We sell attachments for 3 to 7 t excavators. Customers who clear rubble, scrap, brushwood and timber ask for a hydraulic multi-finger grapple that can turn its load.

1. Volume: 200 a year.
2. Load: 1,500 kg, cradled in the closed fingers.
3. Handling: it must follow the coupler rigidly, so that the driver can push it into a heap and hold a load at any angle.
4. Opening: at least 1,100 mm between the fingertips. It must also hold a single pole of 90 mm diameter firmly.
5. Grip: at least 6 kN at the tips on each side, at any opening. Closing takes 2.5 s at most.
6. Rotation: endless both ways, with 950 Nm of usable torque and 30 rpm. It must give way to a hard side knock.
7. Safety: the grip must stay on if a supply hose bursts.
8. Supply: two double-acting oil circuits, 250 bar and 40 L/min for the grip, 150 bar and 20 L/min for turning. Couplings are to ISO 7241-A, size 12.5. There is no electric supply.
9. Coupler: it hooks a cross shaft of 35 mm diameter, between side faces 200 mm apart. It locks with two pins, parallel to those side faces and square to the shaft, in 30 mm holes at 110 mm centres. The plate with these holes has its middle 318 mm from the shaft's axis. Shaft axis and hole centres lie in one plane.
10. Transport: closed and lying on its side, it must fit a 1,200 x 800 mm Euro pallet without overhang and be at most 450 mm high, not counting the supply hoses.
11. Mass: at most 350 kg, with hoses and oil.
12. Surroundings: outdoors, in mud, dust and shock. Every working pivot must take grease from an ordinary gun, and worn pivots must be renewable in a normal workshop.

**Design reasoning**

## Four load cases from the brief

- **Hanging.** Payload plus up to 350 kg of grapple pull at 18.1 kN.
- **Held level.** The load's middle lies 634 mm from the adapter's face, so 15 kN x 0.634 m = 9.5 kNm bends the rotator's joint with the adapter. The grapple's own weight adds about 1 kNm.
- **Load forcing the jaws open.** Half the payload at 250 mm from each pivot gives 1.9 kNm a jaw. With all of it at the tips this is about 3.5 kNm.
- **One jaw blocked.** A stone stops one jaw while the other is free, and the cylinder's whole effort goes into one side. This sizes the linkage.

## Choosing fingers, linkage and turning drive

| Choice | Taken | Alternative | Why it loses |
|---|---|---|---|
| Fingers | three against four, passing each other | equal rows, tip to tip | the tips meet and stop before a thin pole is pressed against the frame |
| Jaw drive | one cylinder anchored in the frame, timing bars to the other jaw | one cylinder floating between both levers | it needs about 208 + 198 = 406 mm of stroke; with 262 mm of dead length it is about 1,070 long extended, against an 800 pallet |
| | | one cylinder a jaw | the jaws close unevenly, and a second cylinder and holding valve must fit |
| Turning | slewing ring with a motor beside it | motor on the axis | it needs 950 x 2π / 15 = 398 cm³ before losses, and fills the centre that the grip oil needs |
| | | worm drive | it locks itself, so a side knock goes into the teeth |

## One cylinder for two jaws

The pivots are 500 mm apart. A 120 mm lever swings the three-tine jaw through 120 degrees, which takes 208 mm of stroke. Two timing bars swing the four-tine jaw through 112 degrees.

The bore is 90 mm: 25 MPa x 6,362 mm² = 159 kN. The cylinder extends to grip, so the full piston area works. Wide open, its arm about the near pivot is 62 mm. That gives 9.9 kNm, or 4.2 kNm a jaw after the timing bars share it. Shut, each jaw has 4.9 kNm, which covers the 3.5 kNm above.

The 45 mm rod buckles at about 900 kN over 678 mm between pins. The barrel is 7.5 mm thick and 5.5 mm at the port flats. There, 300 bar gives 30 x 90 / (2 x 5.5) = 245 MPa, without help from the port bosses. S355 yields at 355 MPa, but the oil holes raise the stress locally, so their fatigue life has to be worked out.

The piston lands first at both ends of the stroke, so oil force stays inside the cylinder. Seats in the side plates, 0.3 mm clear, take outside blows on the jaws.

## What a blocked jaw does to bars, tines and pins

- **Timing bars.** Shut, with only the four-tine jaw blocked, the pair pulls 9.25 kNm / 0.033 m = 281 kN. A straight bar would run into the near pivot tube, so the bars are cranked. Pull and bending give about 370 MPa at the crank, and more on its inner curve. Case-hardened steel bushes take up to 140 MPa.
- **Tines.** Near mid stroke one far tip can meet 43 kN. Beyond the cross bars the 15 mm plate is about 50 mm deep at its weakest section and sees about 950 MPa. The hole for the outer cross bar is a second weak spot: its stress, in steel softened by welding, must be worked out, then tested under overload. Wear steel of 450 HB yields near 1,200 MPa; structural steel would bend.
- **Anchor pin.** Each of two bushes loads it with 79.5 kN, 36 mm from the middle. Seats centred at 118.5 mm give 79.5 kN x 82.5 mm / 12,270 mm³ = 535 MPa. At this thickness 42CrMo4 yields at about 650 MPa. But an outside load can raise the trapped oil to 300 bar and this stress to 642 MPa, so the pin must change to 34CrNiMo6, which yields at about 800 MPa here. The seats lie in the plane of the side plates, so the plates are bent little.

## Turning 950 Nm with oil through the middle

A 125 cm³ orbital motor gives 265 Nm at 150 bar. Through 17 and 76 teeth at 95% this is 1,125 Nm. Swivel seals take up to 80 and the loaded ring about 90, which leaves 955 Nm. At 20 L/min the ideal speed is 160 x 17 / 76 = 36 rpm, so 30 rpm allows for leakage.

The four-point ball ring carries weight and bending. Its joint with the motor plate lies 462 mm from a load held level: 15 kN x 0.462 m = 6.9 kNm, or about 7.5 kNm with the grapple's own weight. The 16 inner M12 screws, on a 175 mm circle, then see up to 4M / (nD) = 11 kN each. The oil swivel stands on the axis, outside the load path. Two tongues hold its sleeve from turning and let it float. Relief valves on the motor open at 175 bar and let the rotator slip.

## Making 200 a year from plate and bar

Laser cutting, turning and welding in jigs suit this volume and need no patterns or dies.

| Pieces | Material | Process | What it asks of the shape |
|---|---|---|---|
| Tines, side plates, timing bars | wear steel 450 HB | laser; timing bars also bored | flat outlines of arcs and tangents |
| Cross bars | wear steel 450 HB | sawn | plain round, through all tines of a jaw |
| Bosses, sleeves, tubes, housings | S355 | turned, bored after welding | spigots that locate them in the plates |
| Frame and adapter plates | S355 | laser; belly bent once | recesses milled after welding |
| Cylinder barrel, base, eyes | S355 | turned | barrel honed right through before the base goes in |
| Cylinder rod, swivel spindle | S355, chromed | turned, ground | straight journals |
| Piston, gland | ductile iron | turned | grooves cut in one chucking |
| Pins, pinion | 42CrMo4; far pivot pin 34CrNiMo6, anchor pin to follow | turned; pinion hobbed | hardened where they run |
| Rotator housing, flange, swivel sleeve | S355 | turned, drilled | ports on flat spot faces |

## Bought parts and hose runs

Motor, slewing ring, holding valve, bushes, seals and fittings are bought. The double counterbalance valve sits on the barrel, so every hose of the grip circuit lies upstream of it.

Four DN 10 hoses run from the fixed half to the carrier. Two more go from the turning flange round the top plate's edge to a saddle on the barrel. They swing with it, and the loops take the movement.

## Assembly and service

1. The frame is welded, bored and bushed. The rotator is built up and bolted to it. The motor's feed elbow goes in before the housing, which would block its turning.
2. Timing bars go in, then the four-tine jaw, the cylinder and the three-tine jaw.
3. The adapter is screwed on, and the hoses follow.

Cross bolts, keepers and end washers hold the pins, so any pivot can be opened and its bushes pressed out. Eleven nipples grease pivots, raceway and gear teeth.

## Check against the brief

| Need | Verdict |
|---|---|
| 200 a year | met by the processes chosen |
| 1,500 kg | grip: met for cradled loads, 4.9 kNm a jaw against 3.5; lasting strength: not yet shown, until the pins, the barrel's oil holes, the tines' bar holes and the welds of anchor and adapter are settled as told here; proof load to be tested |
| Rigid, any angle | rigid: met; any angle: missed, as the rotator creeps; ring capacity at 7.5 kNm to be confirmed by test |
| Opening 1,100 mm | met: about 1,235 mm between tip faces |
| 90 mm pole | met: the shut jaws leave a 74 mm circle |
| 6 kN at the tips | met: 4.2 kNm / 0.535 m = 7.9 kN wide open; pin friction of about 15% leaves 6.7 kN, to be confirmed by test |
| Closing in 2.5 s | met: 208 / 105 = 2.0 s |
| 950 Nm, 30 rpm, gives way | endless: met by the oil swivel; the rest not yet shown: 955 Nm leaves 5 Nm to spare, which the drag of the missing brake can use up; a motor or gear ratio with more in hand must be worked out, and torque, speed and slip tested with the brake |
| Hose burst | met by the valve on the barrel; to be tested |
| Supply and couplings | met for closing; missed for opening: 40 L/min sends 53 L/min back through a holding valve rated for 40. One for at least 53 must replace it and be tested; in mid stroke the present block passes the guard plate by only about 3 mm, so a larger one needs room made for it |
| Coupler | met: 35 mm shaft, 200 mm between cheeks, 30 mm holes at 110, 318 mm from shaft to plate |
| Pallet, 450 mm high | met: about 890 x 775 x 400 mm |
| 350 kg | not yet shown: the pieces add up to about 313 kg without hoses and oil. These, the brake, the larger valve, the stronger adapter and any thicker pin or larger motor must share the last 37 kg; weigh the first one |
| Greasing, renewal | met: nipples at every working pivot, bushes that press out; mud and dust: not yet shown, as the pivots have no seals; greasing intervals must be worked out and tried in mud; shock: not yet shown, until the overload and endurance tests named here are passed |

Open until the change or proof named with each is in:

- As a fillet, the guard plate's weld seam would last an estimated 200,000 grips at full pressure. A torn anchor can drop the load, so the seam is welded through, from a ground bevel. Its life must still be worked out anew. It and the anchor bosses need an endurance test and a look at each service.
- The adapter's welds at the cheeks are near their fatigue limit under vibration, even with the doubler. If they break, grapple and load fall: deeper welds and a thicker doubler must be worked out, at some cost in mass. The model below still lacks these, the stronger pins, the larger holding valve, and the rotator's brake and stronger drive; all of them must be in it before release.
- The far pivot pin reaches about 750 MPa with its jaw alone blocked, if the load sits at the middles of tine and bush. 42CrMo4 would yield there, so this pin is made of 34CrNiMo6, which yields at about 900 MPa: 900 / 750 = 1.2. With the trapped oil at 300 bar nothing is left of that: 750 x 1.2 = 900 MPa. A thicker pin or a shorter overhang must be worked out. The tube should hand the load over closer to the bush, which an overload test must show.
- The rotator has no brake. Trapped oil holds the angle, and leakage lets it creep. With the axis level, 950 Nm turns a full load only if it sits within 63 mm of centre. The motor needs a spring-applied brake that still slips under a side knock; its torque and room have to be worked out.
- A smooth load pinched by its sides hangs on friction: 2 x 0.85 x 9.2 kN x 0.3 = 4.7 kN after pin friction, about 470 kg, with the jaws nearly shut, but 2 x 6.7 kN x 0.3 = 4.0 kN wide open. With a factor of two against slipping, pinched loads are rated at 200 kg, in the manual and in stencilled letters on the frame, which the model doesn't show yet.

design.py (build123d, millimetres) builds the pieces and their assembly, and ends with product, the parts list, where each made piece names the folder of its shop programs. Its other words: bodies: what moves as one, the first standing still; joins: how the copies of a body hold; joints: a tree, each at 0 in the pose drawn; stops: copies that meet at the end of a range; loops: pins that close a linkage; couples: gears, screws, belts and cables; cables: drawn only; order: each copy with the way it comes from, and how far; show: about six seconds of the product at work; stands: false if it is held, hung or bolted down; mounted: what a wall, door or bench holds; part_of: the larger machine; carries: the load of its use; yearly: how many are made in a year; spec: the ratings, loads, sizes and flows of such a product; drives: what moves each axis; tools: tool points with their payload. Part 1 of 3:

FILE: design.py
"""Seven-tine excavator grapple with rotator and coupler adapter, lying shut on its side.

x runs from the tips to the adapter, y across the opening, z along the jaw pins.
The near jaw (-y) has three tines, the far jaw four.
"""

import math

from build123d import *


# ---------------------------------------------------------------- helpers


def polar(radius, angle, about=(0, 0)):
    return about[0] + radius * math.cos(math.radians(angle)), about[1] + radius * math.sin(math.radians(angle))


def bearing(a, b):
    """Direction from point a to point b, in degrees."""
    return math.degrees(math.atan2(b[1] - a[1], b[0] - a[0]))


def corner(a, b, c):
    """The angle of a triangle between its sides a and b, in degrees."""
    return math.degrees(math.acos((a * a + b * b - c * c) / (2 * a * b)))


def bolt_circle(diameter, count, first):
    return [polar(diameter / 2, first + 360 * k / count) for k in range(count)]


def flank(a, b):
    """Outward direction of the tangent that runs anticlockwise from one circle (x, y, radius) to the next, in degrees."""
    return bearing(a, b) - math.degrees(math.acos((a[2] - b[2]) / math.dist(a[:2], b[:2])))


def outline(*rounds):
    """A plate's outline, anticlockwise round circles (x, y, radius) joined by their tangents. Radius 0 is a corner, a negative one is hollow."""
    pairs = list(zip(rounds, rounds[1:] + rounds[:1]))
    normals = [flank(a, b) for a, b in pairs]
    with BuildSketch() as sketch:
        with BuildLine():
            for (a, b), first, last in zip(pairs, normals, normals[1:] + normals[:1]):
                Line(polar(a[2], first, a), polar(b[2], first, b))
                if b[2]:
                    sweep = (last - first) % 360 if b[2] > 0 else -((first - last) % 360)
                    ThreePointArc(*(polar(b[2], first + sweep * k / 2, b) for k in range(3)))
        make_face()
    return sketch.sketch


def section(outside, inside=None):
    """Half section of a round piece about z, from (diameter, z) points of its outside and its bore, both with rising z."""
    inside = inside or [(0, outside[0][1]), (0, outside[-1][1])]
    with BuildSketch(Plane.XZ) as sketch:
        with BuildLine():
            Polyline(*dict.fromkeys((d / 2, z) for d, z in outside + inside[::-1]), close=True)
        make_face()
    return sketch.sketch


def shaft(d, z0, z1, lead=1):
    """A diameter with a chamfer at each end."""
    return [(d - 2 * lead, z0), (d, z0 + lead), (d, z1 - lead), (d - 2 * lead, z1)]


def bore(d, z0, z1, lead=1):
    """A bore with a lead-in at each end."""
    return [(d + 2 * lead, z0), (d, z0 + lead), (d, z1 - lead), (d + 2 * lead, z1)]


def plain(d, z0, z1):
    return [(d, z0), (d, z1)]


def groove(d, floor, middle, width):
    """A groove in the diameter d."""
    return [(d, middle - width / 2), *plain(floor, middle - width / 2, middle + width / 2), (d, middle + width / 2)]


def eased_groove(d, floor, middle, width):
    """A groove whose flanks rise at 30 degrees, so that a seal slides over it unhurt."""
    flat = width / 2 - (d - floor) / 2 / math.tan(math.radians(30))
    return [(d, middle - width / 2), *plain(floor, middle - flat, middle + flat), (d, middle + width / 2)]


def hole(at, way, *steps, point=True):
    """What is cut from a place along a direction: steps of (diameter, depth), the last ending in the drill's point."""
    tops = [0, *(depth for _, depth in steps)]
    wall = [p for (d, depth), top in zip(steps, tops) for p in plain(d, top, depth)]
    tip = [(0, tops[-1] + 0.3 * steps[-1][0])] if point else []
    with BuildPart() as cut:
        revolve(section(wall + tip), Axis.Z)
    return Plane(at, z_dir=way) * cut.part


def tapped(at, way, thread, depth):
    """A blind tapped hole, drilled three pitches deeper than its thread."""
    return hole(at, way, (thread[0], depth), (tap_drill(thread), depth + 3 * thread[1]))


def tap_drill(thread):
    return round(thread[0] - thread[1], 1)


def hexagon(across, z):
    with BuildSketch(Plane.XY.offset(z)) as sketch:
        RegularPolygon(across / 2, 6, major_radius=False)
    return sketch.sketch


def discs(*holes):
    """Circles (x, y, diameter) in one sketch."""
    with BuildSketch() as sketch:
        for x, y, d in holes:
            with Locations((x, y)):
                Circle(d / 2)
    return sketch.sketch


def gear(teeth, z=0):
    """Involute spur teeth of 20 degrees, with a tooth along x."""
    pressure, pitch = math.radians(20), MODULE * teeth / 2
    base, root, tip = pitch * math.cos(pressure), pitch - 1.25 * MODULE, pitch + MODULE

    def half_tooth(radius):
        roll = math.acos(min(base / radius, 1))
        return math.degrees((math.pi * MODULE - BACKLASH) / 4 / pitch + math.tan(pressure) - pressure - math.tan(roll) + roll)

    foot = max(base, root)
    side = [(radius, 180 / teeth - half_tooth(radius)) for radius in (foot + (tip + 1 - foot) * (k / 4) ** 1.5 for k in range(5))]
    with BuildSketch() as gap:
        with BuildLine():
            for way in SIDES:
                Spline(*(polar(radius, way * angle) for radius, angle in side))
            floor = [polar(radius, -side[0][1]) for radius in dict.fromkeys((foot, root))]
            Polyline(*floor, *((x, -y) for x, y in floor[::-1]))
            Line(*(polar(tip + 1, way * side[-1][1]) for way in SIDES))
        make_face()
        fillet(gap.vertices().group_by(Axis.X)[0], ROOT_FILLET)
    with BuildSketch(Plane.XY.offset(z)) as sketch:
        Circle(tip)
        with PolarLocations(0, teeth, 180 / teeth):
            add(gap.sketch, mode=Mode.SUBTRACT)
    return sketch.sketch


# ---------------------------------------------------------------- sizes

SIDES = (-1, 1)
MID = 200  # height of the middle plane
RUN = 0.06  # running play, taken off the shaft
WELD_PLAY = 0.4  # a cut hole is so much wider than what is welded into it
PLATE = 15  # outer tines, near middle tine, side plates, cheeks
THICK = 20  # far inner tines, motor plate, adapter plate, lock plate
HEAVY = 25  # timing bars, top plate
THIN = 12  # belly, guard, gussets, adapter doubler

# Threads: diameter, pitch. Ports to ISO 228, hose ends to ISO 8434-1 12L.
M6, M10, M12, M16 = (6, 1), (10, 1.5), (12, 1.75), (16, 2)
M10X1, M18X15, M33X2, M95X2 = (10, 1), (18, 1.5), (33, 2), (95, 2)
G38 = (16.66, 1.337)
CLEAR_M6, CLEAR_M10, CLEAR_M12, CLEAR_M16 = 6.6, 11, 13.5, 17.5
SINK_M10, SINK_M12 = (18, 11), (20, 13)  # counterbores for cap screws: diameter, depth
LOCK_WASHER_M6, LOCK_WASHER_M10 = (6.5, 10.8, 1.8), (10.7, 16.6, 2)  # wedge-locking pairs to DIN 25201: bore, diameter, thickness
OIL_WAY = 8

# Linkage, as it stands shut
PIVOT_SPACING = 500
NEAR_PIVOT, FAR_PIVOT = (0, -PIVOT_SPACING / 2), (0, PIVOT_SPACING / 2)
CRANK = 120
LEVER_ANGLE = -66
LINK_ANGLE = 260  # the far jaw's crank
LEVER, LINK = polar(CRANK, LEVER_ANGLE), polar(CRANK, LINK_ANGLE)  # each from its own pivot
ROD_PIN, LINK_PIN = polar(CRANK, LEVER_ANGLE, NEAR_PIVOT), polar(CRANK, LINK_ANGLE, FAR_PIVOT)
CYLINDER_LENGTH, CYLINDER_ANGLE, STROKE = 678, 85, 208
ANCHOR = polar(CYLINDER_LENGTH, CYLINDER_ANGLE, ROD_PIN)
TIMING_LENGTH = math.dist(ROD_PIN, LINK_PIN)

# Linkage, fully open
LEVER_OPEN = bearing(NEAR_PIVOT, ANCHOR) - corner(CRANK, math.dist(NEAR_PIVOT, ANCHOR), CYLINDER_LENGTH - STROKE)
ROD_PIN_OPEN = polar(CRANK, LEVER_OPEN, NEAR_PIVOT)
LINK_OPEN = bearing(FAR_PIVOT, ROD_PIN_OPEN) % 360 - corner(CRANK, math.dist(FAR_PIVOT, ROD_PIN_OPEN), TIMING_LENGTH)
NEAR_SWING, FAR_SWING = LEVER_OPEN - LEVER_ANGLE, LINK_ANGLE - LINK_OPEN

# Outer faces, from the middle plane
FAR_OUTER, NEAR_OUTER, FRAME_OUTER, TIMING_OUTER, FAR_INNER = 177, 145, 127, 98, 68
NEAR_INSIDE, FRAME_INSIDE, TIMING_INSIDE = NEAR_OUTER - PLATE, FRAME_OUTER - PLATE, TIMING_OUTER - HEAVY
END_PLAY = 1  # beside each eye
EYE_HALF = TIMING_INSIDE - END_PLAY  # of every tube that lies between the timing bars

# Tines: circles of their outlines, from their own pivot
NEAR_TIP, NEAR_BACK = (-160, 455, 9), (55, 234, 312)
NEAR_HOLLOW = (10, 250, -195), (70, 300, -265)
FAR_TIP, FAR_BACK = (-235, -468, 12), ((203, -372, 467), (-36, -372, 232))
FAR_HOLLOW = (40, -412, -268), (139, -424, -358)
FAR_CRANK_HOLLOW = (-58, -300, -135)
NEAR_BARS, FAR_BARS = [(-93, 2), (-160, 75)], [(-88, -65), (-136, -145)]
BAR_D, BAR_EYE_R, PIVOT_EYE_R, LEVER_EYE_R, LINK_EYE_R = 40, 38, 52, 45, 42

# Pins and their seats; bronze bushes to ISO 3547, hardened steel ones in the timing bars
PIVOT_D, CYLINDER_PIN_D = 40, 50
BUSH_SEAT, STEEL_SEAT = {PIVOT_D: 44, CYLINDER_PIN_D: 55}, {PIVOT_D: 48, CYLINDER_PIN_D: 58}
BUSH_LONG, WASHER_D, WASHER_T = 40, 62, 2.5
BOSS_D, BOSS_SPIGOT, NEAR_BOSS_HEAD, FAR_BOSS_HEAD = 60, 52, 25, 23
SLEEVE_D, SLEEVE_SPIGOT = 70, 60
TUBE_D, TUBE_SPIGOT = 66, 60
INNER_BOSS_L = FRAME_INSIDE - TIMING_INSIDE  # anchor bosses and far housings
ANCHOR_SPIGOT, ANCHOR_SEAT_L, ANCHOR_RELIEF_D = 66, 17, 52  # the seat is measured from the side plate's outer face
FAR_BUSH_AT = INNER_BOSS_L - BUSH_LONG / 2  # from the housing's shoulder
NEAR_BOLT_AT, FAR_BOLT_AT, CROSS_HOLE = 16, 12, 10.5  # from the tine's face; the near bolts stand above the welds of their bosses
PIVOT_BOLT_ANGLE, LINK_BOLT_ANGLE = 40, -14
PIN_PROUD, PIN_TAIL = 16, 11  # a cylinder pin stands out above, and below for its keeper
KEEPER_T, KEEPER_W, KEEPER_L, KEEPER_BITE, KEEPER_PITCH = 6, 52, 68, 7, 34  # after DIN 15058
KEEPER_SLOT = KEEPER_T + 0.4
KEEPER_SCREWS_AT = CYLINDER_PIN_D / 2 - KEEPER_BITE + 35
ROD_KEEPER_ANGLE, ANCHOR_KEEPER_ANGLE = LEVER_ANGLE + 180, -90
END_WASHER_D, END_WASHER_T, END_THREAD = 56, 8, 22
LINK_PIN_HALF = TIMING_OUTER + END_PLAY
NIPPLE_THREAD, GREASE_WAY = 6, 4

# Frame
TOP_X, TOP_T, TOP_NEAR, TOP_FAR, TOP_HALF, TOP_CORNER_R = 205, HEAVY, -155, 170, 162, 100
TOP_OPENING = 70
GUARD_L, GUARD_ANGLE, GUARD_CORNER_R = 125, 102, 20
GUARD_ROOT = (TOP_X, TOP_FAR)
SIDE_NEAR = -125  # where a side plate leaves the top plate
WINDOW = (56, -45, 20), (94, -10, 20), (94, 110, 20), (56, 145, 20)
LINK_PIN_HATCH = 46  # lets the link pin through
BELLY_X, BELLY_FAR, BELLY_FLAT, BELLY_LIP, BELLY_BEND, BELLY_R = -101, 45, 85, 58, 20, 36
GUSSET_L, GUSSET_NOSE = 80, 4
NEAR_NIPPLE_ANGLE, FAR_NIPPLE_ANGLE = 225, 90

# Stops. The piston lands first at both ends, so the oil's force stays inside the cylinder. Seats in the side plates, dressed at assembly
# to stand just clear, take what pushes on the jaws from outside: open at the lever sleeves, shut at the inner cross bar of each jaw
STOP_GAP, STOP_EASE = 0.3, 1
SEAT_BEVEL = 4  # at 45 degrees, room for the welds of the lever sleeves and of the near jaw's inner bar


def stop_seat(pivot, at, d, turn):
    """The hollow that meets a round of diameter d as it swings about a pivot, anticlockwise for turn 1."""
    return *polar(STOP_EASE - STOP_GAP, bearing(pivot, at) - 90 * turn, at), -d / 2 - STOP_EASE


THROAT = stop_seat(NEAR_PIVOT, ROD_PIN_OPEN, SLEEVE_D, 1)
NEAR_SEAT = stop_seat(NEAR_PIVOT, (NEAR_BARS[0][0], NEAR_BARS[0][1] + NEAR_PIVOT[1]), BAR_D, -1)
FAR_SEAT = stop_seat(FAR_PIVOT, (FAR_BARS[0][0], FAR_BARS[0][1] + FAR_PIVOT[1]), BAR_D, 1)
BEVELLED_SEATS = THROAT, NEAR_SEAT
SIDE_BELLY = (-87, 153, 10), (-89, 42, 20), (-101, -219, 8)  # from seat to seat; the shut tines press a bar of 75 against it

# Timing bars, from the rod pin
TIMING_EYE_R = 45
TIMING_EYES = (0, 0, TIMING_EYE_R), (TIMING_LENGTH, 0, TIMING_EYE_R)
TIMING_BACK, TIMING_BELLY = ((120, 26, 100), (385, -232, -200)), ((128, 74, -80),)
TIMING_SEATS = STEEL_SEAT[CYLINDER_PIN_D], STEEL_SEAT[PIVOT_D]
# Each grease hole enters square to the bar's back and meets its seat on the shank's side, which gripping leaves unloaded
TIMING_FLANKS, TIMING_GREASE_TURNS = (flank(TIMING_EYES[0], TIMING_BACK[0]), flank(TIMING_BACK[-1], TIMING_EYES[1])), (55, -55)
TIMING_GREASED = [polar(seat / 2, way + turn, eye) for eye, seat, way, turn in zip(TIMING_EYES, TIMING_SEATS, TIMING_FLANKS, TIMING_GREASE_TURNS)]
TIMING_GREASE_L = [TIMING_EYE_R - polar(seat / 2, turn)[0] for seat, turn in zip(TIMING_SEATS, TIMING_GREASE_TURNS)]
TIMING_NIPPLES = [polar(*way) for way in zip(TIMING_GREASE_L, TIMING_FLANKS, TIMING_GREASED)]

# Cylinder, along its axis from the anchor pin
BORE, BARREL_D, ROD_D, CHROME = 90, 105, 45, 0.02
ROD_GROUND, PISTON_SEAT = ROD_D - RUN - 2 * CHROME, M33X2[0] - RUN
BASE_REAR, WELD_ROOT_D, WELD_BEVEL = 12, BORE + 2, 4  # a V through the whole wall, with a root face of 1 on the base's spigot
BARREL_START, BARREL_L, BASE_SPIGOT, NUT_RECESS_D = 48, 345, 8, 62
BARREL_END = BARREL_START + BARREL_L
GLAND_NOSE, NOSE_D, GLAND_L, GLAND_FLANGE, GLAND_THREAD = 14, 76, 70, 10, 23
PISTON_L, PISTON_D = 38, 89.5
GLAND_START = BARREL_END + GLAND_FLANGE - GLAND_L  # the piston lands here when the jaws are shut
BASE_NOSE = GLAND_START - PISTON_L - STROKE  # and here when they are open
GLAND_RING, BACK_UP_T = (82, 5), 1.7  # O-ring: bore, cord
GLAND_RING_AT, GLAND_RING_W, RELIEF_W = 20.5, 6.5, 4
HONED_L = BARREL_L - GLAND_THREAD - RELIEF_W - 5  # a cone leads the seals in
ROD_SEAL, WIPER, WIPER_MOUTH = (55, 50, 8), (53, 65, 5), 50  # grooves: floor diameter, middle, width; the wiper's to ISO 6195 A
SPANNER_D, SPANNER_DEPTH, SPANNER_HOLES = 8, 6, bolt_circle(80, 4, 45)
PISTON_SEAL, PISTON_BAND, PISTON_BANDS_AT = (75, PISTON_L / 2, 6.3), (87, 6.3), (7.5, PISTON_L - 7.5)
PISTON_RING, PISTON_RING_GROOVE = (33, 2.5), (37, 30, 3.4)
NUT_AF, NUT_H = 50, 33  # DIN 985 M33 x 2
ROD_TAIL, THREAD_RUN_OUT = PISTON_L + NUT_H + 2 * M33X2[1], 6  # the thread runs out inside the piston, without a relief
ROD_EYE_AT = CYLINDER_LENGTH - GLAND_START  # from the rod's shoulder
SADDLE_W, SADDLE_L, SADDLE_FRONT, SADDLE_BACK, SADDLE_MITRE, SADDLE_BEVEL = 80, 116, 15, 55, 10, 10  # front and back from the rod pin
ROD_L = ROD_EYE_AT - SADDLE_BACK
EYE_D = 75  # its wall carries the rod's pull, so it is a little stouter than the lever sleeves
EYE_BUSH_SUNK = 16  # a stepped mandrel presses each bush so far below the eye's face
EYE_BUSH_AT = EYE_HALF - EYE_BUSH_SUNK - BUSH_LONG / 2
EYE_SEAMS_AT, EYE_SEAM_W, EYE_SEAM_D = (-55, 55), 3, EYE_D - 2
PORTS_AT, PORT_ANGLE, PORT_BOSS_D, PORT_BOSS_H, PORT_FLAT = (78, GLAND_START + GLAND_NOSE / 2), 60, 28, 16, 50.5
PORT_BOSS_THREAD = 14  # the tap stops short of the barrel's wall
BONDED_T, BANJO_H = 2, 20
VALVE_L, VALVE_W, VALVE_H, VALVE_REAR, VALVE_PORTS, VALVE_PORT_Z = 70, 52, 34, 18, 15, 23

# Rotator, along x. A motor beside the housing turns the slewing ring's teeth, which leaves the axis free for a slim oil swivel
REGISTER, REGISTER_PLAY = 3, 0.1  # depth and play of each centring recess
ADAPTER_X, HOUSING_D = 484, 190
MODULE, RING_TEETH, PINION_TEETH, BACKLASH, ROOT_FILLET = 4, 76, 17, 0.4, 2
GEAR_CENTRES = MODULE * (RING_TEETH + PINION_TEETH) / 2
FLANGE_X, FLANGE_D, FLANGE_T = TOP_X + TOP_T - REGISTER, 294, 35
FLANGE_HOLES, FLANGE_THREAD = [(x, side * 88) for x in (-64, -24, 24, 64) for side in (-1, 1)], 23
FLANGE_PORT_ANGLES, FLANGE_PORT_AT, FLANGE_FLAT, FLANGE_WAY = (90, 270), 17, 145, 12
PORT_THREAD, PORT_DRILLED, SPOT_FACE = 13, 17, 26
RING_X = FLANGE_X + FLANGE_T
V_RING_SECTION, V_RING_SEAT, V_RING_FITTED = 6.5, 6, 8  # V-ring type L: height over its shaft, length on it, and width as fitted, from 10.5 free
RING_BORE, RING_TRACK, RING_H, RING_STEP, RING_BAND, RING_BOLTS, RING_THREAD = 145, 223, 50, 6, V_RING_FITTED, 16, 24
RING_INNER_HOLES, RING_OUTER_HOLES = bolt_circle(175, RING_BOLTS, 180 / RING_BOLTS), bolt_circle(266, RING_BOLTS, 180 / RING_BOLTS)
MOTOR_PLATE_X = RING_X + RING_H - REGISTER
MOTOR_X = MOTOR_PLATE_X + THICK
CASE = (0, 0, 159), (GEAR_CENTRES, 0, 68)  # the motor plate's outline, round both gears
CASE_T, CASE_PLAY, COVER_HOLE, CASE_THREAD = 3, 0.4, FLANGE_D + 3, 11
CASE_SCREWS = [(CASE[k], side * angle) for k, angle in ((1, 45), (0, 75), (0, 150)) for side in (-1, 1)]
CASE_NIPPLES = polar(RING_TRACK / 2 + 8, -45), polar(MODULE * RING_TEETH / 2 - 6, -32)  # over the raceway's gap and over the teeth
HOUSING_X = MOTOR_X - REGISTER
HOUSING_FACE = ADAPTER_X - HOUSING_X
HOUSING_L, HOUSING_BORE, COLLAR_D, COLLAR_L = HOUSING_FACE + REGISTER, 130, 200, 36
ADAPTER_HOLES, ADAPTER_PILOT, ADAPTER_RECESS, ADAPTER_THREAD = bolt_circle(160, 8, 22.5), 140, REGISTER + 0.5, 28
DOWEL_D, DOWEL_L, DOWEL_DEPTH, DOWEL_HOLE, DOWEL_AT = 10, 20, 12, 10.2, polar(80, 225)

# Motor, from its flange: SAE A pilot and bolt circle
MOTOR_PILOT, MOTOR_PILOT_H, MOTOR_HOLES, MOTOR_FLANGE, MOTOR_TURN = 82.55, 6, bolt_circle(106.4, 4, 45), 18, 45
MOTOR_L, MOTOR_D, MOTOR_PORT_FACE, MOTOR_PORTS = 176, 102, 86, [(-14, 103), (-14, 133)]
MOTOR_SEAT = MOTOR_PILOT + 0.05
MOTOR_BOLTS = [polar(math.hypot(*at), bearing((0, 0), at) + MOTOR_TURN, CASE[1]) for at in MOTOR_HOLES]
SHAFT_D, SHAFT_L, SPLINE_L = 31.75, 56, 46
SPLINE_TEETH, SPLINE_PITCH_D, SPLINE_ROOT, HUB_BORE, HUB_ROOT, SPLINE_PLAY = 14, 29.63, 26.8, 27.5, 32.2, 0.1  # ANSI B92.1, 12/24, 1 1/4 inch; play on each flank
PINION_L = SPLINE_L + 0.5  # so that the end washer clamps it
PINION_X = MOTOR_X - SHAFT_L + SPLINE_L - PINION_L

# Swivel, from the spindle's foot on the rotator flange
FOOT_D, FOOT_HOLES, FOOT_THREAD, FOOT_RING, FOOT_RING_SEAT = 70, bolt_circle(52, 4, 45), 19, (16, 2), (20, 1.5)
BORES_AT, SPINDLE_WAY = [polar(12, angle) for angle in FLANGE_PORT_ANGLES], 13
JOURNAL_D, JOURNAL_AT, JOURNAL_LEAD, JOURNAL_GROOVE = 50, 123, 4, (47, 14)
JOURNAL_GROUND = JOURNAL_D - RUN - 2 * CHROME
SWIVEL_WASHER_D, SWIVEL_WASHER_T, SWIVEL_END_PLAY = 78, 2, 0.5
SWIVEL_AT, SWIVEL_D, SWIVEL_BORE, SWIVEL_L, SWIVEL_FLAT = JOURNAL_AT + SWIVEL_WASHER_T, 106, 50.3, 84, 51
SPINDLE_L = SWIVEL_AT + SWIVEL_L + SWIVEL_WASHER_T + SWIVEL_END_PLAY
# In the sleeve, from its seat: grooves as (floor diameter, width), and their places
SWIVEL_WIPER, SWIVEL_WIPERS_AT = (58, 3.4), (4, SWIVEL_L - 4)
SWIVEL_BAND, SWIVEL_BANDS_AT = (53, 6.3), (11.5, SWIVEL_L - 11.5)
SWIVEL_SEAL, SWIVEL_SEALS_AT = (61, 4.2), (20, SWIVEL_L / 2, SWIVEL_L - 20)
OIL_GROOVE, OIL_GROOVES_AT, SWIVEL_PORT_ANGLES = (57, 10), (31, SWIVEL_L - 31), (105, 140)
SKIRT_L, SKIRT_BORE, SKIRT_SLOT_L = 75, 84, 17
TONGUE_W, TONGUE_PLAY, TONGUE_TIP, SKIRT_HOLE = 20, 1, 40, SWIVEL_D + 6
GROMMET_SEAT, GROMMET_D, GROMMET_FLAT = 30, 36, 93
STUBS_AT = [RING_X + SWIVEL_AT + z - HOUSING_X for z in OIL_GROOVES_AT]  # from the housing's end

# Adapter
ADAPTER_W, ADAPTER_H, CHEEK_OUTER, CHEEK_L, CHEEK_R = 240, 400, 115, 116, 36
CHEEK_X = ADAPTER_X + THICK
CHEEK_NOTCH = (12, 92, 18)  # from, to, depth
DOUBLER_H, DOUBLER_WINDOW, DOUBLER_HOLE, DOUBLER_CLAMP_HOLE = 240, 100, 18.5, 10  # screw holes to ISO 273 coarse
CLAW_AT, CLAW_D, CLAW_HALF, CLAW_CENTRE, CLAW_COLLAR_D, CLAW_COLLAR_T = (54, 158), 35, 143, (10, 8), 56, 12
PAD_X, PAD_W, PAD_H, PAD_BEVEL = 62, 48, 158, 16
LOCK_Z, LOCK_L, LOCK_HOLE, LOCK_PITCH = -170, 100, 30, 110

# Holes by which four pieces are screwed down on the mill
CLAMP_HOLE = 6.6
TOP_CLAMPS = [(x, side * 143) for x in (-88, 148) for side in (-1, 1)]
ADAPTER_CLAMPS = bolt_circle(170, 4, 0)
FLANGE_CLAMPS = [(x, side * 35) for x in (-95, 95) for side in SIDES]
TIMING_CLAMPS = [(75, -24), (TIMING_LENGTH - 70, 0)]

# Hoses and fittings
HOSE_D, INNER_HOSE_D, HOSE_END_L, NOSE_L, STUD_L = 22, 20, 57, 11, 12
NECK_D, NECK_AT, NECK_R, NECK_BEND = 15, 18, 25, 45  # of a hose end, between nut and ferrule
ELBOW_LEG, NIPPLE_HEX, STUB_L = 14, 8, 62
FEED_ELBOW_SIZE = 45, 20  # angle, height of the knee
# The flange's elbows are long, which holds the hose nuts out of the gap between top plate and gear pan, and are locked turned away from the pan
SWIVEL_ELBOW_SIZE, SWIVEL_ELBOW_TURN = (90, 30), 84
STRAP_AT, STRAP_W, STRAP_T, STRAP_R = 382, 16, 1, 66  # the yellow hoses' saddle on the barrel
STRAP_HOSES = (12, 11), (-9, 0)  # each hose's angle round the barrel, and its slant
PLUG_LONG, PLUG_TIP = 88, 17  # quick coupling

# ---------------------------------------------------------------- jaws


def bar_holes(bars):
    return [(*bar, BAR_D + WELD_PLAY) for bar in bars]


def keeper_screws(pin, angle):
    middle = polar(KEEPER_SCREWS_AT, angle, pin)
    return [polar(KEEPER_PITCH / 2, angle + side, middle) for side in (90, -90)]


def make_near_outer_tine():
    with BuildPart() as tine:
        extrude(outline(NEAR_TIP, NEAR_BACK, (*LEVER, LEVER_EYE_R), (0, 0, PIVOT_EYE_R), *NEAR_HOLLOW), PLATE, dir=(0, 0, 1))
        seats = discs((0, 0, BOSS_SPIGOT + WELD_PLAY), (*LEVER, SLEEVE_SPIGOT + WELD_PLAY), *bar_holes(NEAR_BARS))
        extrude(seats, PLATE, mode=Mode.SUBTRACT)
        with Locations(*keeper_screws(LEVER, ROD_KEEPER_ANGLE)):
            Hole(M10[0] / 2)
    return tine.part


def make_near_middle_tine():
    with BuildPart() as tine:
        extrude(outline(NEAR_TIP, NEAR_BACK, (*NEAR_BARS[0], BAR_EYE_R), *NEAR_HOLLOW), PLATE, dir=(0, 0, 1))
        extrude(discs(*bar_holes(NEAR_BARS)), PLATE, mode=Mode.SUBTRACT)
    return tine.part


def make_far_outer_tine():
    with BuildPart() as tine:
        extrude(outline((0, 0, PIVOT_EYE_R), *FAR_BACK, FAR_TIP, *FAR_HOLLOW), PLATE, dir=(0, 0, 1))
        extrude(discs((0, 0, BOSS_SPIGOT + WELD_PLAY), *bar_holes(FAR_BARS)), PLATE, mode=Mode.SUBTRACT)
    return tine.part


def make_far_inner_tine():
    """It is the far jaw's crank: one plate joins the link pin, the pivot and the tip."""
    with BuildPart() as tine:
        rim = outline((0, 0, PIVOT_EYE_R), *FAR_BACK, FAR_TIP, FAR_HOLLOW[0], FAR_CRANK_HOLLOW, (*LINK, LINK_EYE_R))
        extrude(rim, THICK, dir=(0, 0, 1))
        seats = discs((0, 0, BOSS_SPIGOT + WELD_PLAY), (*LINK, BOSS_SPIGOT + WELD_PLAY), *bar_holes(FAR_BARS))
        extrude(seats, THICK, mode=Mode.SUBTRACT)
    return tine.part


def round_bar(half):
    with BuildPart() as bar:
        Cylinder(BAR_D / 2, 2 * half)
    return bar.part


def make_near_bar():
    return round_bar(NEAR_OUTER)


def make_far_bar():
    return round_bar(FAR_OUTER)


def spigot_boss(d, length, spigot, spigot_length, lead=1):
    """Outside of a boss whose shoulder lies at z = 0 and whose spigot points down into a plate."""
    return [(spigot - 2, -spigot_length), (spigot, 1 - spigot_length), (spigot, 0), (d, 0), (d, length - lead), (d - 2 * lead, length)]


def pivot_boss(head, spigot_length, bolt_at):
    with BuildPart() as boss:
        revolve(section(spigot_boss(BOSS_D, head, BOSS_SPIGOT, spigot_length, lead=3), bore(PIVOT_D, -spigot_length, head)), Axis.Z)
        with Locations((0, 0, bolt_at)):
            Cylinder(CROSS_HOLE / 2, BOSS_D, rotation=(0, 90, 0), mode=Mode.SUBTRACT)
    return boss.part


def make_near_boss():
    return pivot_boss(NEAR_BOSS_HEAD, PLATE, NEAR_BOLT_AT)


def make_far_boss():
    return pivot_boss(FAR_BOSS_HEAD, FAR_OUTER - NEAR_INSIDE, FAR_BOLT_AT)


def make_lever_sleeve():
    length = NEAR_INSIDE - TIMING_OUTER - END_PLAY
    with BuildPart() as sleeve:
        revolve(section(spigot_boss(SLEEVE_D, length, SLEEVE_SPIGOT, PLATE), bore(CYLINDER_PIN_D, -PLATE, length)), Axis.Z)
    return sleeve.part


def spigot_tube(d, shoulder, spigot, half):
    """Outside of a tube between two plates, with a spigot at each end."""
    end = [(d, shoulder), (spigot, shoulder), (spigot, half - 1), (spigot - 2, half)]
    return [(d, -z) for d, z in end[::-1]] + end


def make_root_tube():
    """Carries the far inner tines on the pivot pin"""
    with BuildPart() as tube:
        revolve(section(spigot_tube(BOSS_D, FAR_INNER - THICK, BOSS_SPIGOT, EYE_HALF), bore(PIVOT_D, -EYE_HALF, EYE_HALF)), Axis.Z)
    return tube.part


def make_link_tube():
    with BuildPart() as tube:
        add(make_root_tube())
        Cylinder(CROSS_HOLE / 2, BOSS_D, rotation=(0, 90, 0), mode=Mode.SUBTRACT)
    return tube.part


def make_timing_bar():
    """Cranked to pass the near pivot tube. The rod pin is its origin."""
    with BuildPart() as bar:
        extrude(outline(TIMING_EYES[0], *TIMING_BACK, TIMING_EYES[1], *TIMING_BELLY), HEAVY, dir=(0, 0, 1))
        extrude(discs(*[(*eye[:2], seat) for eye, seat in zip(TIMING_EYES, TIMING_SEATS)]), HEAVY, mode=Mode.SUBTRACT)
        for at, angle, length in zip(TIMING_NIPPLES, TIMING_FLANKS, TIMING_GREASE_L):
            place = (*at, HEAVY / 2), (*polar(-1, angle), 0)
            add(tapped(*place, M10X1, NIPPLE_THREAD + 2), mode=Mode.SUBTRACT)
            add(hole(*place, (GREASE_WAY, length + 2 * GREASE_WAY)), mode=Mode.SUBTRACT)
        with Locations(*TIMING_CLAMPS):
            Hole(CLAMP_HOLE / 2)
    return bar.part


# ---------------------------------------------------------------- pins


def cross_drilled_pin(half, holes_at, lead):
    with BuildPart() as pin:
        revolve(section(shaft(PIVOT_D - RUN, -half, half, lead)), Axis.Z)
        with Locations(*[(0, 0, z) for z in holes_at]):
            Cylinder(CROSS_HOLE / 2, PIVOT_D, rotation=(0, 90, 0), mode=Mode.SUBTRACT)
    return pin.part


def make_near_pivot_pin():
    return cross_drilled_pin(NEAR_OUTER + NEAR_BOSS_HEAD + 2, [side * (NEAR_OUTER + NEAR_BOLT_AT) for side in (-1, 1)], 2)


def make_far_pivot_pin():
    return cross_drilled_pin(FAR_OUTER + FAR_BOSS_HEAD, [side * (FAR_OUTER + FAR_BOLT_AT) for side in (-1, 1)], 2)


def make_link_pin():
    with BuildPart() as pin:
        add(cross_drilled_pin(LINK_PIN_HALF, [0], 2))
        for side in (-1, 1):
            add(tapped((0, 0, side * LINK_PIN_HALF), (0, 0, -side), M10, END_THREAD), mode=Mode.SUBTRACT)
    return pin.part


def kept_pin(half):
    """A cylinder pin with a slot for its keeper under the lower plate."""
    with BuildPart() as pin:
        revolve(section(shaft(CYLINDER_PIN_D - RUN, -half - PIN_TAIL, half + PIN_PROUD, 3)), Axis.Z)
        with Locations((CYLINDER_PIN_D / 2 - KEEPER_BITE, 0, -half - KEEPER_T / 2)):
            Box(KEEPER_BITE, CYLINDER_PIN_D, KEEPER_SLOT, align=(Align.MIN, Align.CENTER, Align.CENTER), mode=Mode.SUBTRACT)
    return pin.part


def make_rod_pin():
    return kept_pin(NEAR_OUTER)


def make_anchor_pin():
    return kept_pin(FRAME_OUTER)


def make_keeper():
    """Its origin is the axis of the pin."""
    with BuildPart() as keeper:
        with BuildSketch():
            with Locations((CYLINDER_PIN_D / 2 - KEEPER_BITE + 0.2, 0)):
                RectangleRounded(KEEPER_W, KEEPER_L, 6, align=(Align.MIN, Align.CENTER))
            with Locations(*keeper_screws((0, 0), 0)):
                Circle(CLEAR_M10 / 2, mode=Mode.SUBTRACT)
        extrude(amount=KEEPER_T)
    return keeper.part


def sunk_washer(d):
    sink = 22.6  # for the head of ISO 10642 M10
    with BuildPart() as washer:
        seat = [(CLEAR_M10, 0), (CLEAR_M10, END_WASHER_T - (sink - CLEAR_M10) / 2), (sink, END_WASHER_T)]
        revolve(section(shaft(d, 0, END_WASHER_T), seat), Axis.Z)
    return washer.part


def make_end_washer():
    return sunk_washer(END_WASHER_D)


# ---------------------------------------------------------------- frame


def make_side_plate():
    """Two of its stop seats are bevelled from both faces, so that one plate serves either side."""
    with BuildPart() as plate:
        top = (TOP_X, SIDE_NEAR, 0), (*GUARD_ROOT, 0), (*polar(GUARD_L, GUARD_ANGLE, GUARD_ROOT), 0)
        rim = outline((*NEAR_PIVOT, PIVOT_EYE_R), THROAT, *top, (*ANCHOR, PIVOT_EYE_R + 3), (*FAR_PIVOT, PIVOT_EYE_R), FAR_SEAT, *SIDE_BELLY, NEAR_SEAT)
        extrude(rim, PLATE, dir=(0, 0, 1))
        extrude(outline(*WINDOW), PLATE, dir=(0, 0, 1), mode=Mode.SUBTRACT)
        seats = discs((*NEAR_PIVOT, TUBE_SPIGOT + WELD_PLAY), (*FAR_PIVOT, TUBE_SPIGOT + WELD_PLAY), (*ANCHOR, ANCHOR_SPIGOT + WELD_PLAY))
        extrude(seats, PLATE, mode=Mode.SUBTRACT)
        extrude(discs((*LINK_PIN, LINK_PIN_HATCH)), PLATE, mode=Mode.SUBTRACT)
        with Locations(*keeper_screws(ANCHOR, ANCHOR_KEEPER_ANGLE)):
            Hole(M10[0] / 2)
        for x, y, hollow in BEVELLED_SEATS:
            bevels = section(bore(2 * (-hollow - 1), 0, PLATE, SEAT_BEVEL + 1))
            revolve(Pos(x, y) * bevels, Axis((x, y, 0), (0, 0, 1)), mode=Mode.SUBTRACT)
    return plate.part


def make_top_plate():
    """Its z is the axis of rotation. The recess centres the rotator flange."""
    near, far = (TOP_NEAR + TOP_CORNER_R, TOP_HALF - TOP_CORNER_R), (TOP_FAR, TOP_HALF)
    with BuildPart() as plate:
        rim = outline((*near, TOP_CORNER_R), (near[0], -near[1], TOP_CORNER_R), (far[0], -far[1], 0), (*far, 0))
        extrude(rim, TOP_T, dir=(0, 0, 1))
        extrude(discs((0, 0, TOP_OPENING), *[(*at, CLEAR_M16) for at in FLANGE_HOLES]), TOP_T, mode=Mode.SUBTRACT)
        with BuildSketch(Plane.XY.offset(TOP_T)):
            Circle((FLANGE_D + REGISTER_PLAY) / 2)
        extrude(amount=-REGISTER, mode=Mode.SUBTRACT)
        with Locations(*TOP_CLAMPS):
            Hole(CLAMP_HOLE / 2)
    return plate.part


def make_guard_plate():
    """Covers the cylinder's anchor."""
    with BuildPart() as plate:
        with BuildSketch() as sketch:
            Rectangle(GUARD_L, 2 * TOP_HALF, align=(Align.MIN, Align.CENTER))
            fillet(sketch.vertices().group_by(Axis.X)[-1], GUARD_CORNER_R)
        extrude(amount=THIN)
    return plate.part


def make_belly_plate():
    """Shields the cylinder from the load. Its flat lies on z = 0; the lip rises at x = BELLY_FLAT."""
    centre = (BELLY_FLAT, THIN + BELLY_R)
    with BuildPart() as plate:
        with BuildSketch(Plane.XZ):
            with BuildLine():
                ends = []
                for radius in (BELLY_R, BELLY_R + THIN):
                    start, middle, end = (polar(radius, BELLY_BEND * k / 2 - 90, centre) for k in range(3))
                    ends.append(((0, start[1]), polar(BELLY_LIP, BELLY_BEND, end)))
                    Line(ends[-1][0], start)
                    ThreePointArc(start, middle, end)
                    Line(end, ends[-1][1])
                for pair in zip(*ends):
                    Line(*pair)
            make_face()
        extrude(amount=FRAME_INSIDE, both=True)
    return plate.part


def make_gusset():
    height = TOP_HALF - FRAME_OUTER
    with BuildPart() as gusset:
        rim = outline((0, 0, 0), (0, height, 0), (-GUSSET_L, GUSSET_NOSE, 0), (-GUSSET_L, 0, 0))
        extrude(rim, THIN, dir=(0, 0, 1))
    return gusset.part


def make_pivot_tube():
    """The room between its two bushes is the grease chamber."""
    inside = bore(BUSH_SEAT[PIVOT_D], -FRAME_OUTER, FRAME_OUTER)
    with BuildPart() as tube:
        revolve(section(spigot_tube(TUBE_D, FRAME_INSIDE, TUBE_SPIGOT, FRAME_OUTER), inside), Axis.Z)
        add(hole((0, 0, 0), (1, 0, 0), (M10X1[0], TUBE_D / 2)), mode=Mode.SUBTRACT)
    return tube.part


def make_far_housing():
    """Holds one bush of the far pivot, beside the jaw's root tube."""
    with BuildPart() as housing:
        revolve(section(spigot_boss(TUBE_D, INNER_BOSS_L, TUBE_SPIGOT, PLATE), bore(BUSH_SEAT[PIVOT_D], -PLATE, INNER_BOSS_L)), Axis.Z)
        add(hole((0, 0, FAR_BUSH_AT), (1, 0, 0), (M10X1[0], TUBE_D / 2)), mode=Mode.SUBTRACT)
    return housing.part


def make_anchor_boss():
    """The pin bears in the plane of the side plate, so that its load doesn't bend the plate. The relieved end only centres the cylinder's eye."""
    seat_end = ANCHOR_SEAT_L - PLATE
    inside = bore(CYLINDER_PIN_D, -PLATE, seat_end + 1)[:3] + bore(ANCHOR_RELIEF_D, seat_end, INNER_BOSS_L)[1:]
    with BuildPart() as boss:
        revolve(section(spigot_boss(SLEEVE_D, INNER_BOSS_L, ANCHOR_SPIGOT, PLATE), inside), Axis.Z)
    return boss.part


# ---------------------------------------------------------------- cylinder


def make_cylinder_base():
    """Its rear is hollowed to the eye. The piston lands on its nose, which has room inside for the nut."""
    spigot_end = BARREL_START + BASE_SPIGOT
    rim = [(BARREL_D - 6, BASE_REAR), *plain(BARREL_D, BASE_REAR + 3, BARREL_START - WELD_BEVEL), (WELD_ROOT_D, BARREL_START)]
    nose = [*plain(NOSE_D, spigot_end, BASE_NOSE - 1), (NOSE_D - 2, BASE_NOSE)]
    with BuildPart() as base:
        revolve(section(rim + plain(BORE - 0.3, BARREL_START, spigot_end) + nose), Axis.Z)
        add(hole((0, 0, BASE_NOSE), (0, 0, -1), (NUT_RECESS_D, BASE_NOSE - BARREL_START), point=False), mode=Mode.SUBTRACT)
        Cylinder(EYE_D / 2, 2 * BARREL_D, rotation=(90, 0, 0), mode=Mode.SUBTRACT)
    return base.part


def make_barrel():
    thread_start = BARREL_L - GLAND_THREAD
    relief = thread_start - RELIEF_W
    inside = [(BORE, 0), (BORE, HONED_L), (BORE + 3, relief), *plain(M95X2[0] + 0.6, relief, thread_start), *plain(M95X2[0], thread_start, BARREL_L)]
    with BuildPart() as barrel:
        revolve(section([(WELD_ROOT_D, 0), (BARREL_D, WELD_BEVEL), (BARREL_D, BARREL_L - 1), (BARREL_D - 2, BARREL_L)], inside), Axis.Z)
        for z in PORTS_AT:
            seat = hole((BARREL_D / 2, 0, z - BARREL_START), (-1, 0, 0), (PORT_BOSS_D + WELD_PLAY, BARREL_D / 2 - PORT_FLAT), (OIL_WAY, 12))
            add(seat, mode=Mode.SUBTRACT)
    return barrel.part


def make_port_boss():
    thread_end = PORT_BOSS_H - PORT_BOSS_THREAD
    with BuildPart() as boss:
        revolve(section(shaft(PORT_BOSS_D, 0, PORT_BOSS_H, 0.5), plain(tap_drill(G38), 0, thread_end) + plain(G38[0], thread_end, PORT_BOSS_H)), Axis.Z)
    return boss.part


def make_rod():
    """Its shoulder lies at z = 0."""
    d, neck, thread_end = ROD_GROUND, M33X2[0], THREAD_RUN_OUT - PISTON_L
    tail = [(neck - 3, -ROD_TAIL), *plain(neck, 1.5 - ROD_TAIL, thread_end), *plain(PISTON_SEAT, thread_end, 0)]
    with BuildPart() as rod:
        revolve(section(tail + [(d - 2, 0), (d, 4), (d, ROD_L)]), Axis.Z)
    return rod.part

def make_rod_saddle():
    """Backs the rod's eye to the outer ends of its bushes, so that the eye's wall isn't bent. Its origin is the rod pin"""
    with BuildPart() as saddle:
        with BuildSketch(Plane.YZ):
            with Locations((0, (SADDLE_FRONT + SADDLE_BACK) / 2)):
                Trapezoid(SADDLE_L, SADDLE_BACK - SADDLE_FRONT, 90 - SADDLE_MITRE)
        extrude(amount=SADDLE_W / 2, both=True)
        chamfer(saddle.edges().filter_by(Axis.Y).group_by(Axis.Z)[-1], SADDLE_BEVEL)
        Cylinder(EYE_D / 2, SADDLE_L, rotation=(90, 0, 0), mode=Mode.SUBTRACT)
    return saddle.part


def make_cylinder_eye():
    """One at each end of the cylinder. Its bushes lie over the saddle or the base, and its ends run on past them and share their load."""
    rim = shaft(EYE_D, -EYE_HALF, EYE_HALF)
    seams = [p for z in EYE_SEAMS_AT for p in groove(EYE_D, EYE_SEAM_D, z, EYE_SEAM_W)]
    with BuildPart() as eye:
        revolve(section(rim[:2] + seams + rim[2:], bore(BUSH_SEAT[CYLINDER_PIN_D], -EYE_HALF, EYE_HALF)), Axis.Z)
        add(hole((0, 0, 0), (1, 0, 0), (M10X1[0], EYE_D / 2)), mode=Mode.SUBTRACT)
    return eye.part


def make_piston():
    bands = [groove(PISTON_D, PISTON_BAND[0], z, PISTON_BAND[1]) for z in PISTON_BANDS_AT]
    rim, seat = shaft(PISTON_D, 0, PISTON_L), bore(M33X2[0], 0, PISTON_L, 0.5)
    with BuildPart() as piston:
        outside = rim[:2] + bands[0] + groove(PISTON_D, *PISTON_SEAL) + bands[1] + rim[2:]
        revolve(section(outside, seat[:2] + groove(M33X2[0], *PISTON_RING_GROOVE) + seat[2:]), Axis.Z)
    return piston.part


def make_gland():
    land, flange = BORE - 0.1, GLAND_L - GLAND_FLANGE
    thread_start = flange - GLAND_THREAD
    nose = [(NOSE_D - 2, 0), (NOSE_D, 1), (NOSE_D, GLAND_NOSE), (land - 2, GLAND_NOSE), (land, GLAND_NOSE + 1)]
    ring = groove(land, GLAND_RING[0], GLAND_RING_AT + BACK_UP_T / 2, GLAND_RING_W + BACK_UP_T)
    thread = [(land, thread_start), (M95X2[0] - 3, thread_start), (M95X2[0], thread_start + 1.5), *groove(M95X2[0], M95X2[0] - 3, flange - RELIEF_W / 2, RELIEF_W)[:3]]
    guide = bore(ROD_D, 0, GLAND_L)[:2] + groove(ROD_D, *ROD_SEAL) + groove(ROD_D, *WIPER)[:3]
    mouth = plain(WIPER_MOUTH, guide[-1][1], GLAND_L)  # the wiper's lip stands out through it
    with BuildPart() as gland:
        outside = nose + ring + thread + [(BARREL_D, flange), (BARREL_D, GLAND_L - 1), (BARREL_D - 2, GLAND_L)]
        revolve(section(outside, guide + mouth), Axis.Z)
        for at in SPANNER_HOLES:
            add(hole((*at, GLAND_L), (0, 0, -1), (SPANNER_D, SPANNER_DEPTH)), mode=Mode.SUBTRACT)
    return gland.part


# ---------------------------------------------------------------- rotator


def inward(radius, angle, z):
    """Place and direction of a radial hole."""
    return (*polar(radius, angle), z), (*polar(-1, angle), 0)


def oil_port(d, flat):
    """Steps of a G3/8 port on a spot face in the diameter d."""
    depth = d / 2 - flat
    return (SPOT_FACE, depth), (G38[0], depth + PORT_THREAD), (tap_drill(G38), depth + PORT_DRILLED)


def make_rotator_housing():
    """The fixed half. It carries the load past the swivel, whose two stubs come out through its wall."""
    collar = COLLAR_D - RUN
    outside = [(collar - 2, 0), *plain(collar, 1, COLLAR_L), *plain(HOUSING_D, COLLAR_L + 5, HOUSING_FACE - 1), (HOUSING_D - 2, HOUSING_FACE)]
    pilot = [(ADAPTER_PILOT, HOUSING_FACE), (ADAPTER_PILOT, HOUSING_L - 1), (ADAPTER_PILOT - 2, HOUSING_L)]
    with BuildPart() as housing:
        revolve(section(outside + pilot, bore(HOUSING_BORE, 0, HOUSING_L)), Axis.Z)
        cuts = [tapped((*at, 0), (0, 0, 1), M12, RING_THREAD) for at in RING_INNER_HOLES]
        cuts += [tapped((*at, HOUSING_FACE), (0, 0, -1), M16, ADAPTER_THREAD) for at in ADAPTER_HOLES]
        cuts += [hole((*DOWEL_AT, z), (0, 0, way), (DOWEL_D, DOWEL_DEPTH)) for z, way in ((0, 1), (HOUSING_FACE, -1))]
        for angle, z in zip(SWIVEL_PORT_ANGLES, STUBS_AT):
            cuts.append(hole(*inward(HOUSING_D / 2, angle, z), (GROMMET_D + 2, HOUSING_D / 2 - GROMMET_FLAT), (GROMMET_SEAT, HOUSING_D / 4)))
        add(cuts, mode=Mode.SUBTRACT)
    return housing.part


def skirt_opening():
    """Two tongues reach into the slots of the swivel sleeve: they keep it from turning and let it float."""
    with BuildSketch() as sketch:
        Circle(SKIRT_HOLE / 2)
        with PolarLocations(TONGUE_TIP, 2):
            Rectangle(SKIRT_HOLE, TONGUE_W, align=(Align.MIN, Align.CENTER), mode=Mode.SUBTRACT)
        fillet(sketch.vertices().filter_by(lambda corner: abs(abs(corner.Y) - TONGUE_W / 2) < 0.01), 2)
    return sketch.sketch


def make_motor_plate():
    """Carries the motor, and centres the slewing ring below and the housing above. It is the roof of the gear case."""
    with BuildPart() as plate:
        extrude(outline(*CASE), THICK, dir=(0, 0, 1))
        extrude(skirt_opening(), THICK, mode=Mode.SUBTRACT)
        extrude(discs((0, 0, RING_TRACK + REGISTER_PLAY)), REGISTER, mode=Mode.SUBTRACT)
        with BuildSketch(Plane.XY.offset(THICK)):
            Circle(COLLAR_D / 2)
        extrude(amount=-REGISTER, mode=Mode.SUBTRACT)
        for places, d in ((RING_INNER_HOLES, CLEAR_M12), ([DOWEL_AT], DOWEL_HOLE), ([CASE[1][:2]], MOTOR_SEAT), (MOTOR_BOLTS, M12[0]), (CASE_NIPPLES, M10X1[0])):
            extrude(discs(*[(*at, d) for at in places]), THICK, mode=Mode.SUBTRACT)
        for rim, angle in CASE_SCREWS:
            add(tapped((*polar(rim[2], angle, rim), THICK / 2), (*polar(-1, angle), 0), M6, CASE_THREAD), mode=Mode.SUBTRACT)
    return plate.part


def round_case(wider):
    return outline(*[(x, y, radius + wider) for x, y, radius in CASE])


def make_gear_guard():
    """A rolled band. With the gear cover it is a pan, which keeps the grease in. The sealant round the motor plate's rim isn't drawn"""
    height = MOTOR_X - RING_X
    with BuildPart() as guard:
        extrude(round_case(CASE_PLAY + CASE_T), height, dir=(0, 0, 1))
        extrude(round_case(CASE_PLAY), height, dir=(0, 0, 1), mode=Mode.SUBTRACT)
        for rim, angle in CASE_SCREWS:
            add(hole((*polar(rim[2] - 1, angle, rim), height - THICK / 2), (*polar(1, angle), 0), (CLEAR_M6, 2 * CASE_T)), mode=Mode.SUBTRACT)
    return guard.part


def make_gear_cover():
    with BuildPart() as cover:
        extrude(round_case(CASE_PLAY + CASE_T), CASE_T, dir=(0, 0, 1))
        Hole(COVER_HOLE / 2)
    return cover.part


def make_rotator_flange():
    """The turning half, bolted to the frame. It carries the slewing ring and the swivel spindle, and takes the oil out to two ports in its rim."""
    spigot, top = RING_TRACK - RUN, FLANGE_T + REGISTER
    with BuildPart() as flange:
        revolve(section([*shaft(FLANGE_D, 0, FLANGE_T), *plain(spigot, FLANGE_T, top - 1), (spigot - 2, top)]), Axis.Z)
        cuts = [hole((0, 0, top), (0, 0, -1), (FOOT_D, REGISTER), point=False)]
        cuts += [hole((*at, 0), (0, 0, 1), SINK_M12, (CLEAR_M12, top)) for at in RING_OUTER_HOLES]
        cuts += [hole((*at, 0), (0, 0, 1), SINK_M10, (CLEAR_M10, top)) for at in FOOT_HOLES]
        cuts += [tapped((*at, 0), (0, 0, 1), M16, FLANGE_THREAD) for at in FLANGE_HOLES]
        cuts += [hole((*at, 0), (0, 0, 1), (CLAMP_HOLE, top)) for at in FLANGE_CLAMPS]
        for angle, at in zip(FLANGE_PORT_ANGLES, BORES_AT):
            cuts.append(hole(*inward(FLANGE_D / 2, angle, FLANGE_PORT_AT), *oil_port(FLANGE_D, FLANGE_FLAT), (FLANGE_WAY, FLANGE_D / 2 - math.hypot(*at))))
            cuts.append(hole((*at, FLANGE_T), (0, 0, -1), FOOT_RING_SEAT, (SPINDLE_WAY, FLANGE_T - FLANGE_PORT_AT + 3)))
        add(cuts, mode=Mode.SUBTRACT)
    return flange.part


def make_swivel_spindle():
    """Turns with the frame. Two lengthwise drillings rise from its foot, each to a cross hole that comes out in an eased groove."""
    d, (floor, width) = JOURNAL_GROUND, JOURNAL_GROOVE
    grooves = [p for z in OIL_GROOVES_AT for p in eased_groove(d, floor, SWIVEL_AT + z, width)]
    journal = [(d, JOURNAL_AT), *grooves, (d, SPINDLE_L - JOURNAL_LEAD), (d - 3, SPINDLE_L)]
    with BuildPart() as spindle:
        revolve(section(shaft(FOOT_D - RUN, 0, JOURNAL_AT) + journal), Axis.Z)
        cuts = [tapped((*at, 0), (0, 0, 1), M10, FOOT_THREAD) for at in FOOT_HOLES]
        cuts.append(tapped((0, 0, SPINDLE_L), (0, 0, -1), M10, FOOT_THREAD + 1))
        for at, angle, z in zip(BORES_AT, FLANGE_PORT_ANGLES, OIL_GROOVES_AT):
            cuts.append(hole((*at, 0), (0, 0, 1), (SPINDLE_WAY, SWIVEL_AT + z + 2)))
            cuts.append(hole(*inward(d / 2, angle, SWIVEL_AT + z), (OIL_WAY, d / 2 - math.hypot(*at))))
        add(cuts, mode=Mode.SUBTRACT)
    return spindle.part


def make_swivel_sleeve():
    """Rides on the spindle between two thrust washers, outside the load path. From each end: wiper, guide band, seal, oil groove."""
    sets = (SWIVEL_WIPER, SWIVEL_WIPERS_AT), (SWIVEL_BAND, SWIVEL_BANDS_AT), (SWIVEL_SEAL, SWIVEL_SEALS_AT), (OIL_GROOVE, OIL_GROOVES_AT)
    grooves = [p for z, floor, width in sorted((z, *size) for size, places in sets for z in places) for p in groove(SWIVEL_BORE, floor, z, width)]
    skirt, ends = [(SKIRT_BORE + 2, -SKIRT_L), *plain(SKIRT_BORE, 1 - SKIRT_L, 0)], bore(SWIVEL_BORE, 0, SWIVEL_L, 0.5)
    with BuildPart() as sleeve:
        revolve(section(shaft(SWIVEL_D, -SKIRT_L, SWIVEL_L), skirt + ends[:2] + grooves + ends[2:]), Axis.Z)
        for angle, z in zip(SWIVEL_PORT_ANGLES, OIL_GROOVES_AT):
            add(hole(*inward(SWIVEL_D / 2, angle, z), *oil_port(SWIVEL_D, SWIVEL_FLAT), (OIL_WAY, (SWIVEL_D - SWIVEL_BORE) / 2)), mode=Mode.SUBTRACT)
        with Locations((0, 0, -SKIRT_L)):
            Box(SKIRT_HOLE, TONGUE_W + TONGUE_PLAY, 2 * SKIRT_SLOT_L, mode=Mode.SUBTRACT)
    return sleeve.part


def make_swivel_cap():
    return sunk_washer(SWIVEL_WASHER_D)


def spline_corners(root, tip, play=0):
    """The motor's spline, with a tooth along y. Its involute flanks are drawn straight"""
    half_tooth = math.pi * SPLINE_PITCH_D / SPLINE_TEETH / 4 + play
    side = [(d / 2, math.degrees((half_tooth - (d - SPLINE_PITCH_D) / 4) / (d / 2))) for d in (root, tip)]
    tooth = [(radius, -angle) for radius, angle in side] + side[::-1]
    return [polar(radius, 90 + 360 * k / SPLINE_TEETH + angle) for k in range(SPLINE_TEETH) for radius, angle in tooth]


def spline(*sizes):
    with BuildSketch() as sketch:
        Polygon(*spline_corners(*sizes), align=None)
    return sketch.sketch


HUB_SPLINE = (SPLINE_ROOT, HUB_ROOT, SPLINE_PLAY)


def make_pinion():
    """The end washer draws it against the end of the motor's spline."""
    with BuildPart() as pinion:
        extrude(gear(PINION_TEETH), PINION_L, dir=(0, 0, 1))
        revolve(section(bore(HUB_BORE, 0, PINION_L, 0.5)), Axis.Z, mode=Mode.SUBTRACT)
        extrude(spline(*HUB_SPLINE), PINION_L, mode=Mode.SUBTRACT)
    return pinion.part


# ---------------------------------------------------------------- adapter


def make_adapter_plate():
    with BuildPart() as plate:
        with BuildSketch():
            RectangleRounded(ADAPTER_W, ADAPTER_H, 3)
            with Locations(*ADAPTER_HOLES):
                Circle(CLEAR_M16 / 2, mode=Mode.SUBTRACT)
        extrude(amount=THICK)
        extrude(discs((0, 0, ADAPTER_PILOT + REGISTER_PLAY)), ADAPTER_RECESS, mode=Mode.SUBTRACT)
        add(hole((*DOWEL_AT, 0), (0, 0, 1), (DOWEL_HOLE, DOWEL_DEPTH)), mode=Mode.SUBTRACT)
        with Locations(*ADAPTER_CLAMPS):
            Hole(CLAMP_HOLE / 2)
    return plate.part


def make_adapter_doubler():
    """Backs the adapter plate from cheek to cheek, and the rotator's screws clamp both. Pinned to the plate by two screw holes in the jig,
    it is welded round its rim and in its window"""
    with BuildPart() as doubler:
        with BuildSketch():
            Rectangle(2 * (CHEEK_OUTER - PLATE), DOUBLER_H)
            for places, d in (([(0, 0)], DOUBLER_WINDOW), (ADAPTER_HOLES, DOUBLER_HOLE), (ADAPTER_CLAMPS, DOUBLER_CLAMP_HOLE)):
                with Locations(*places):
                    Circle(d / 2, mode=Mode.SUBTRACT)
        extrude(amount=THIN)
    return doubler.part


def make_cheek():
    """Its origin is the middle of the edge that stands on the adapter plate."""
    half, (start, end, depth) = ADAPTER_H / 2, CHEEK_NOTCH
    notch = (start, -half, 0), (start + 24, depth - half - 20, -20), (end - 24, depth - half - 20, -20), (end, -half, 0)
    with BuildPart() as cheek:
        rim = outline((0, half, 0), (0, -half, 0), *notch, (CHEEK_L - 6, -half, 0), (CHEEK_L - CHEEK_R, half - CHEEK_R, CHEEK_R))
        extrude(rim, PLATE, dir=(0, 0, 1))
        extrude(discs((*CLAW_AT, CLAW_D + WELD_PLAY)), PLATE, mode=Mode.SUBTRACT)
    return cheek.part


def make_wear_pad():
    toe = CHEEK_NOTCH[2]
    with BuildPart() as pad:
        rim = outline((0, toe, 0), (10, toe, 0), (10 + toe, 0, 0), (PAD_W, 0, 0), (PAD_W, PAD_H - 24, 0), (PAD_W - PAD_BEVEL, PAD_H, 0), (0, PAD_H, 0))
        extrude(rim, PLATE, dir=(0, 0, 1))
    return pad.part
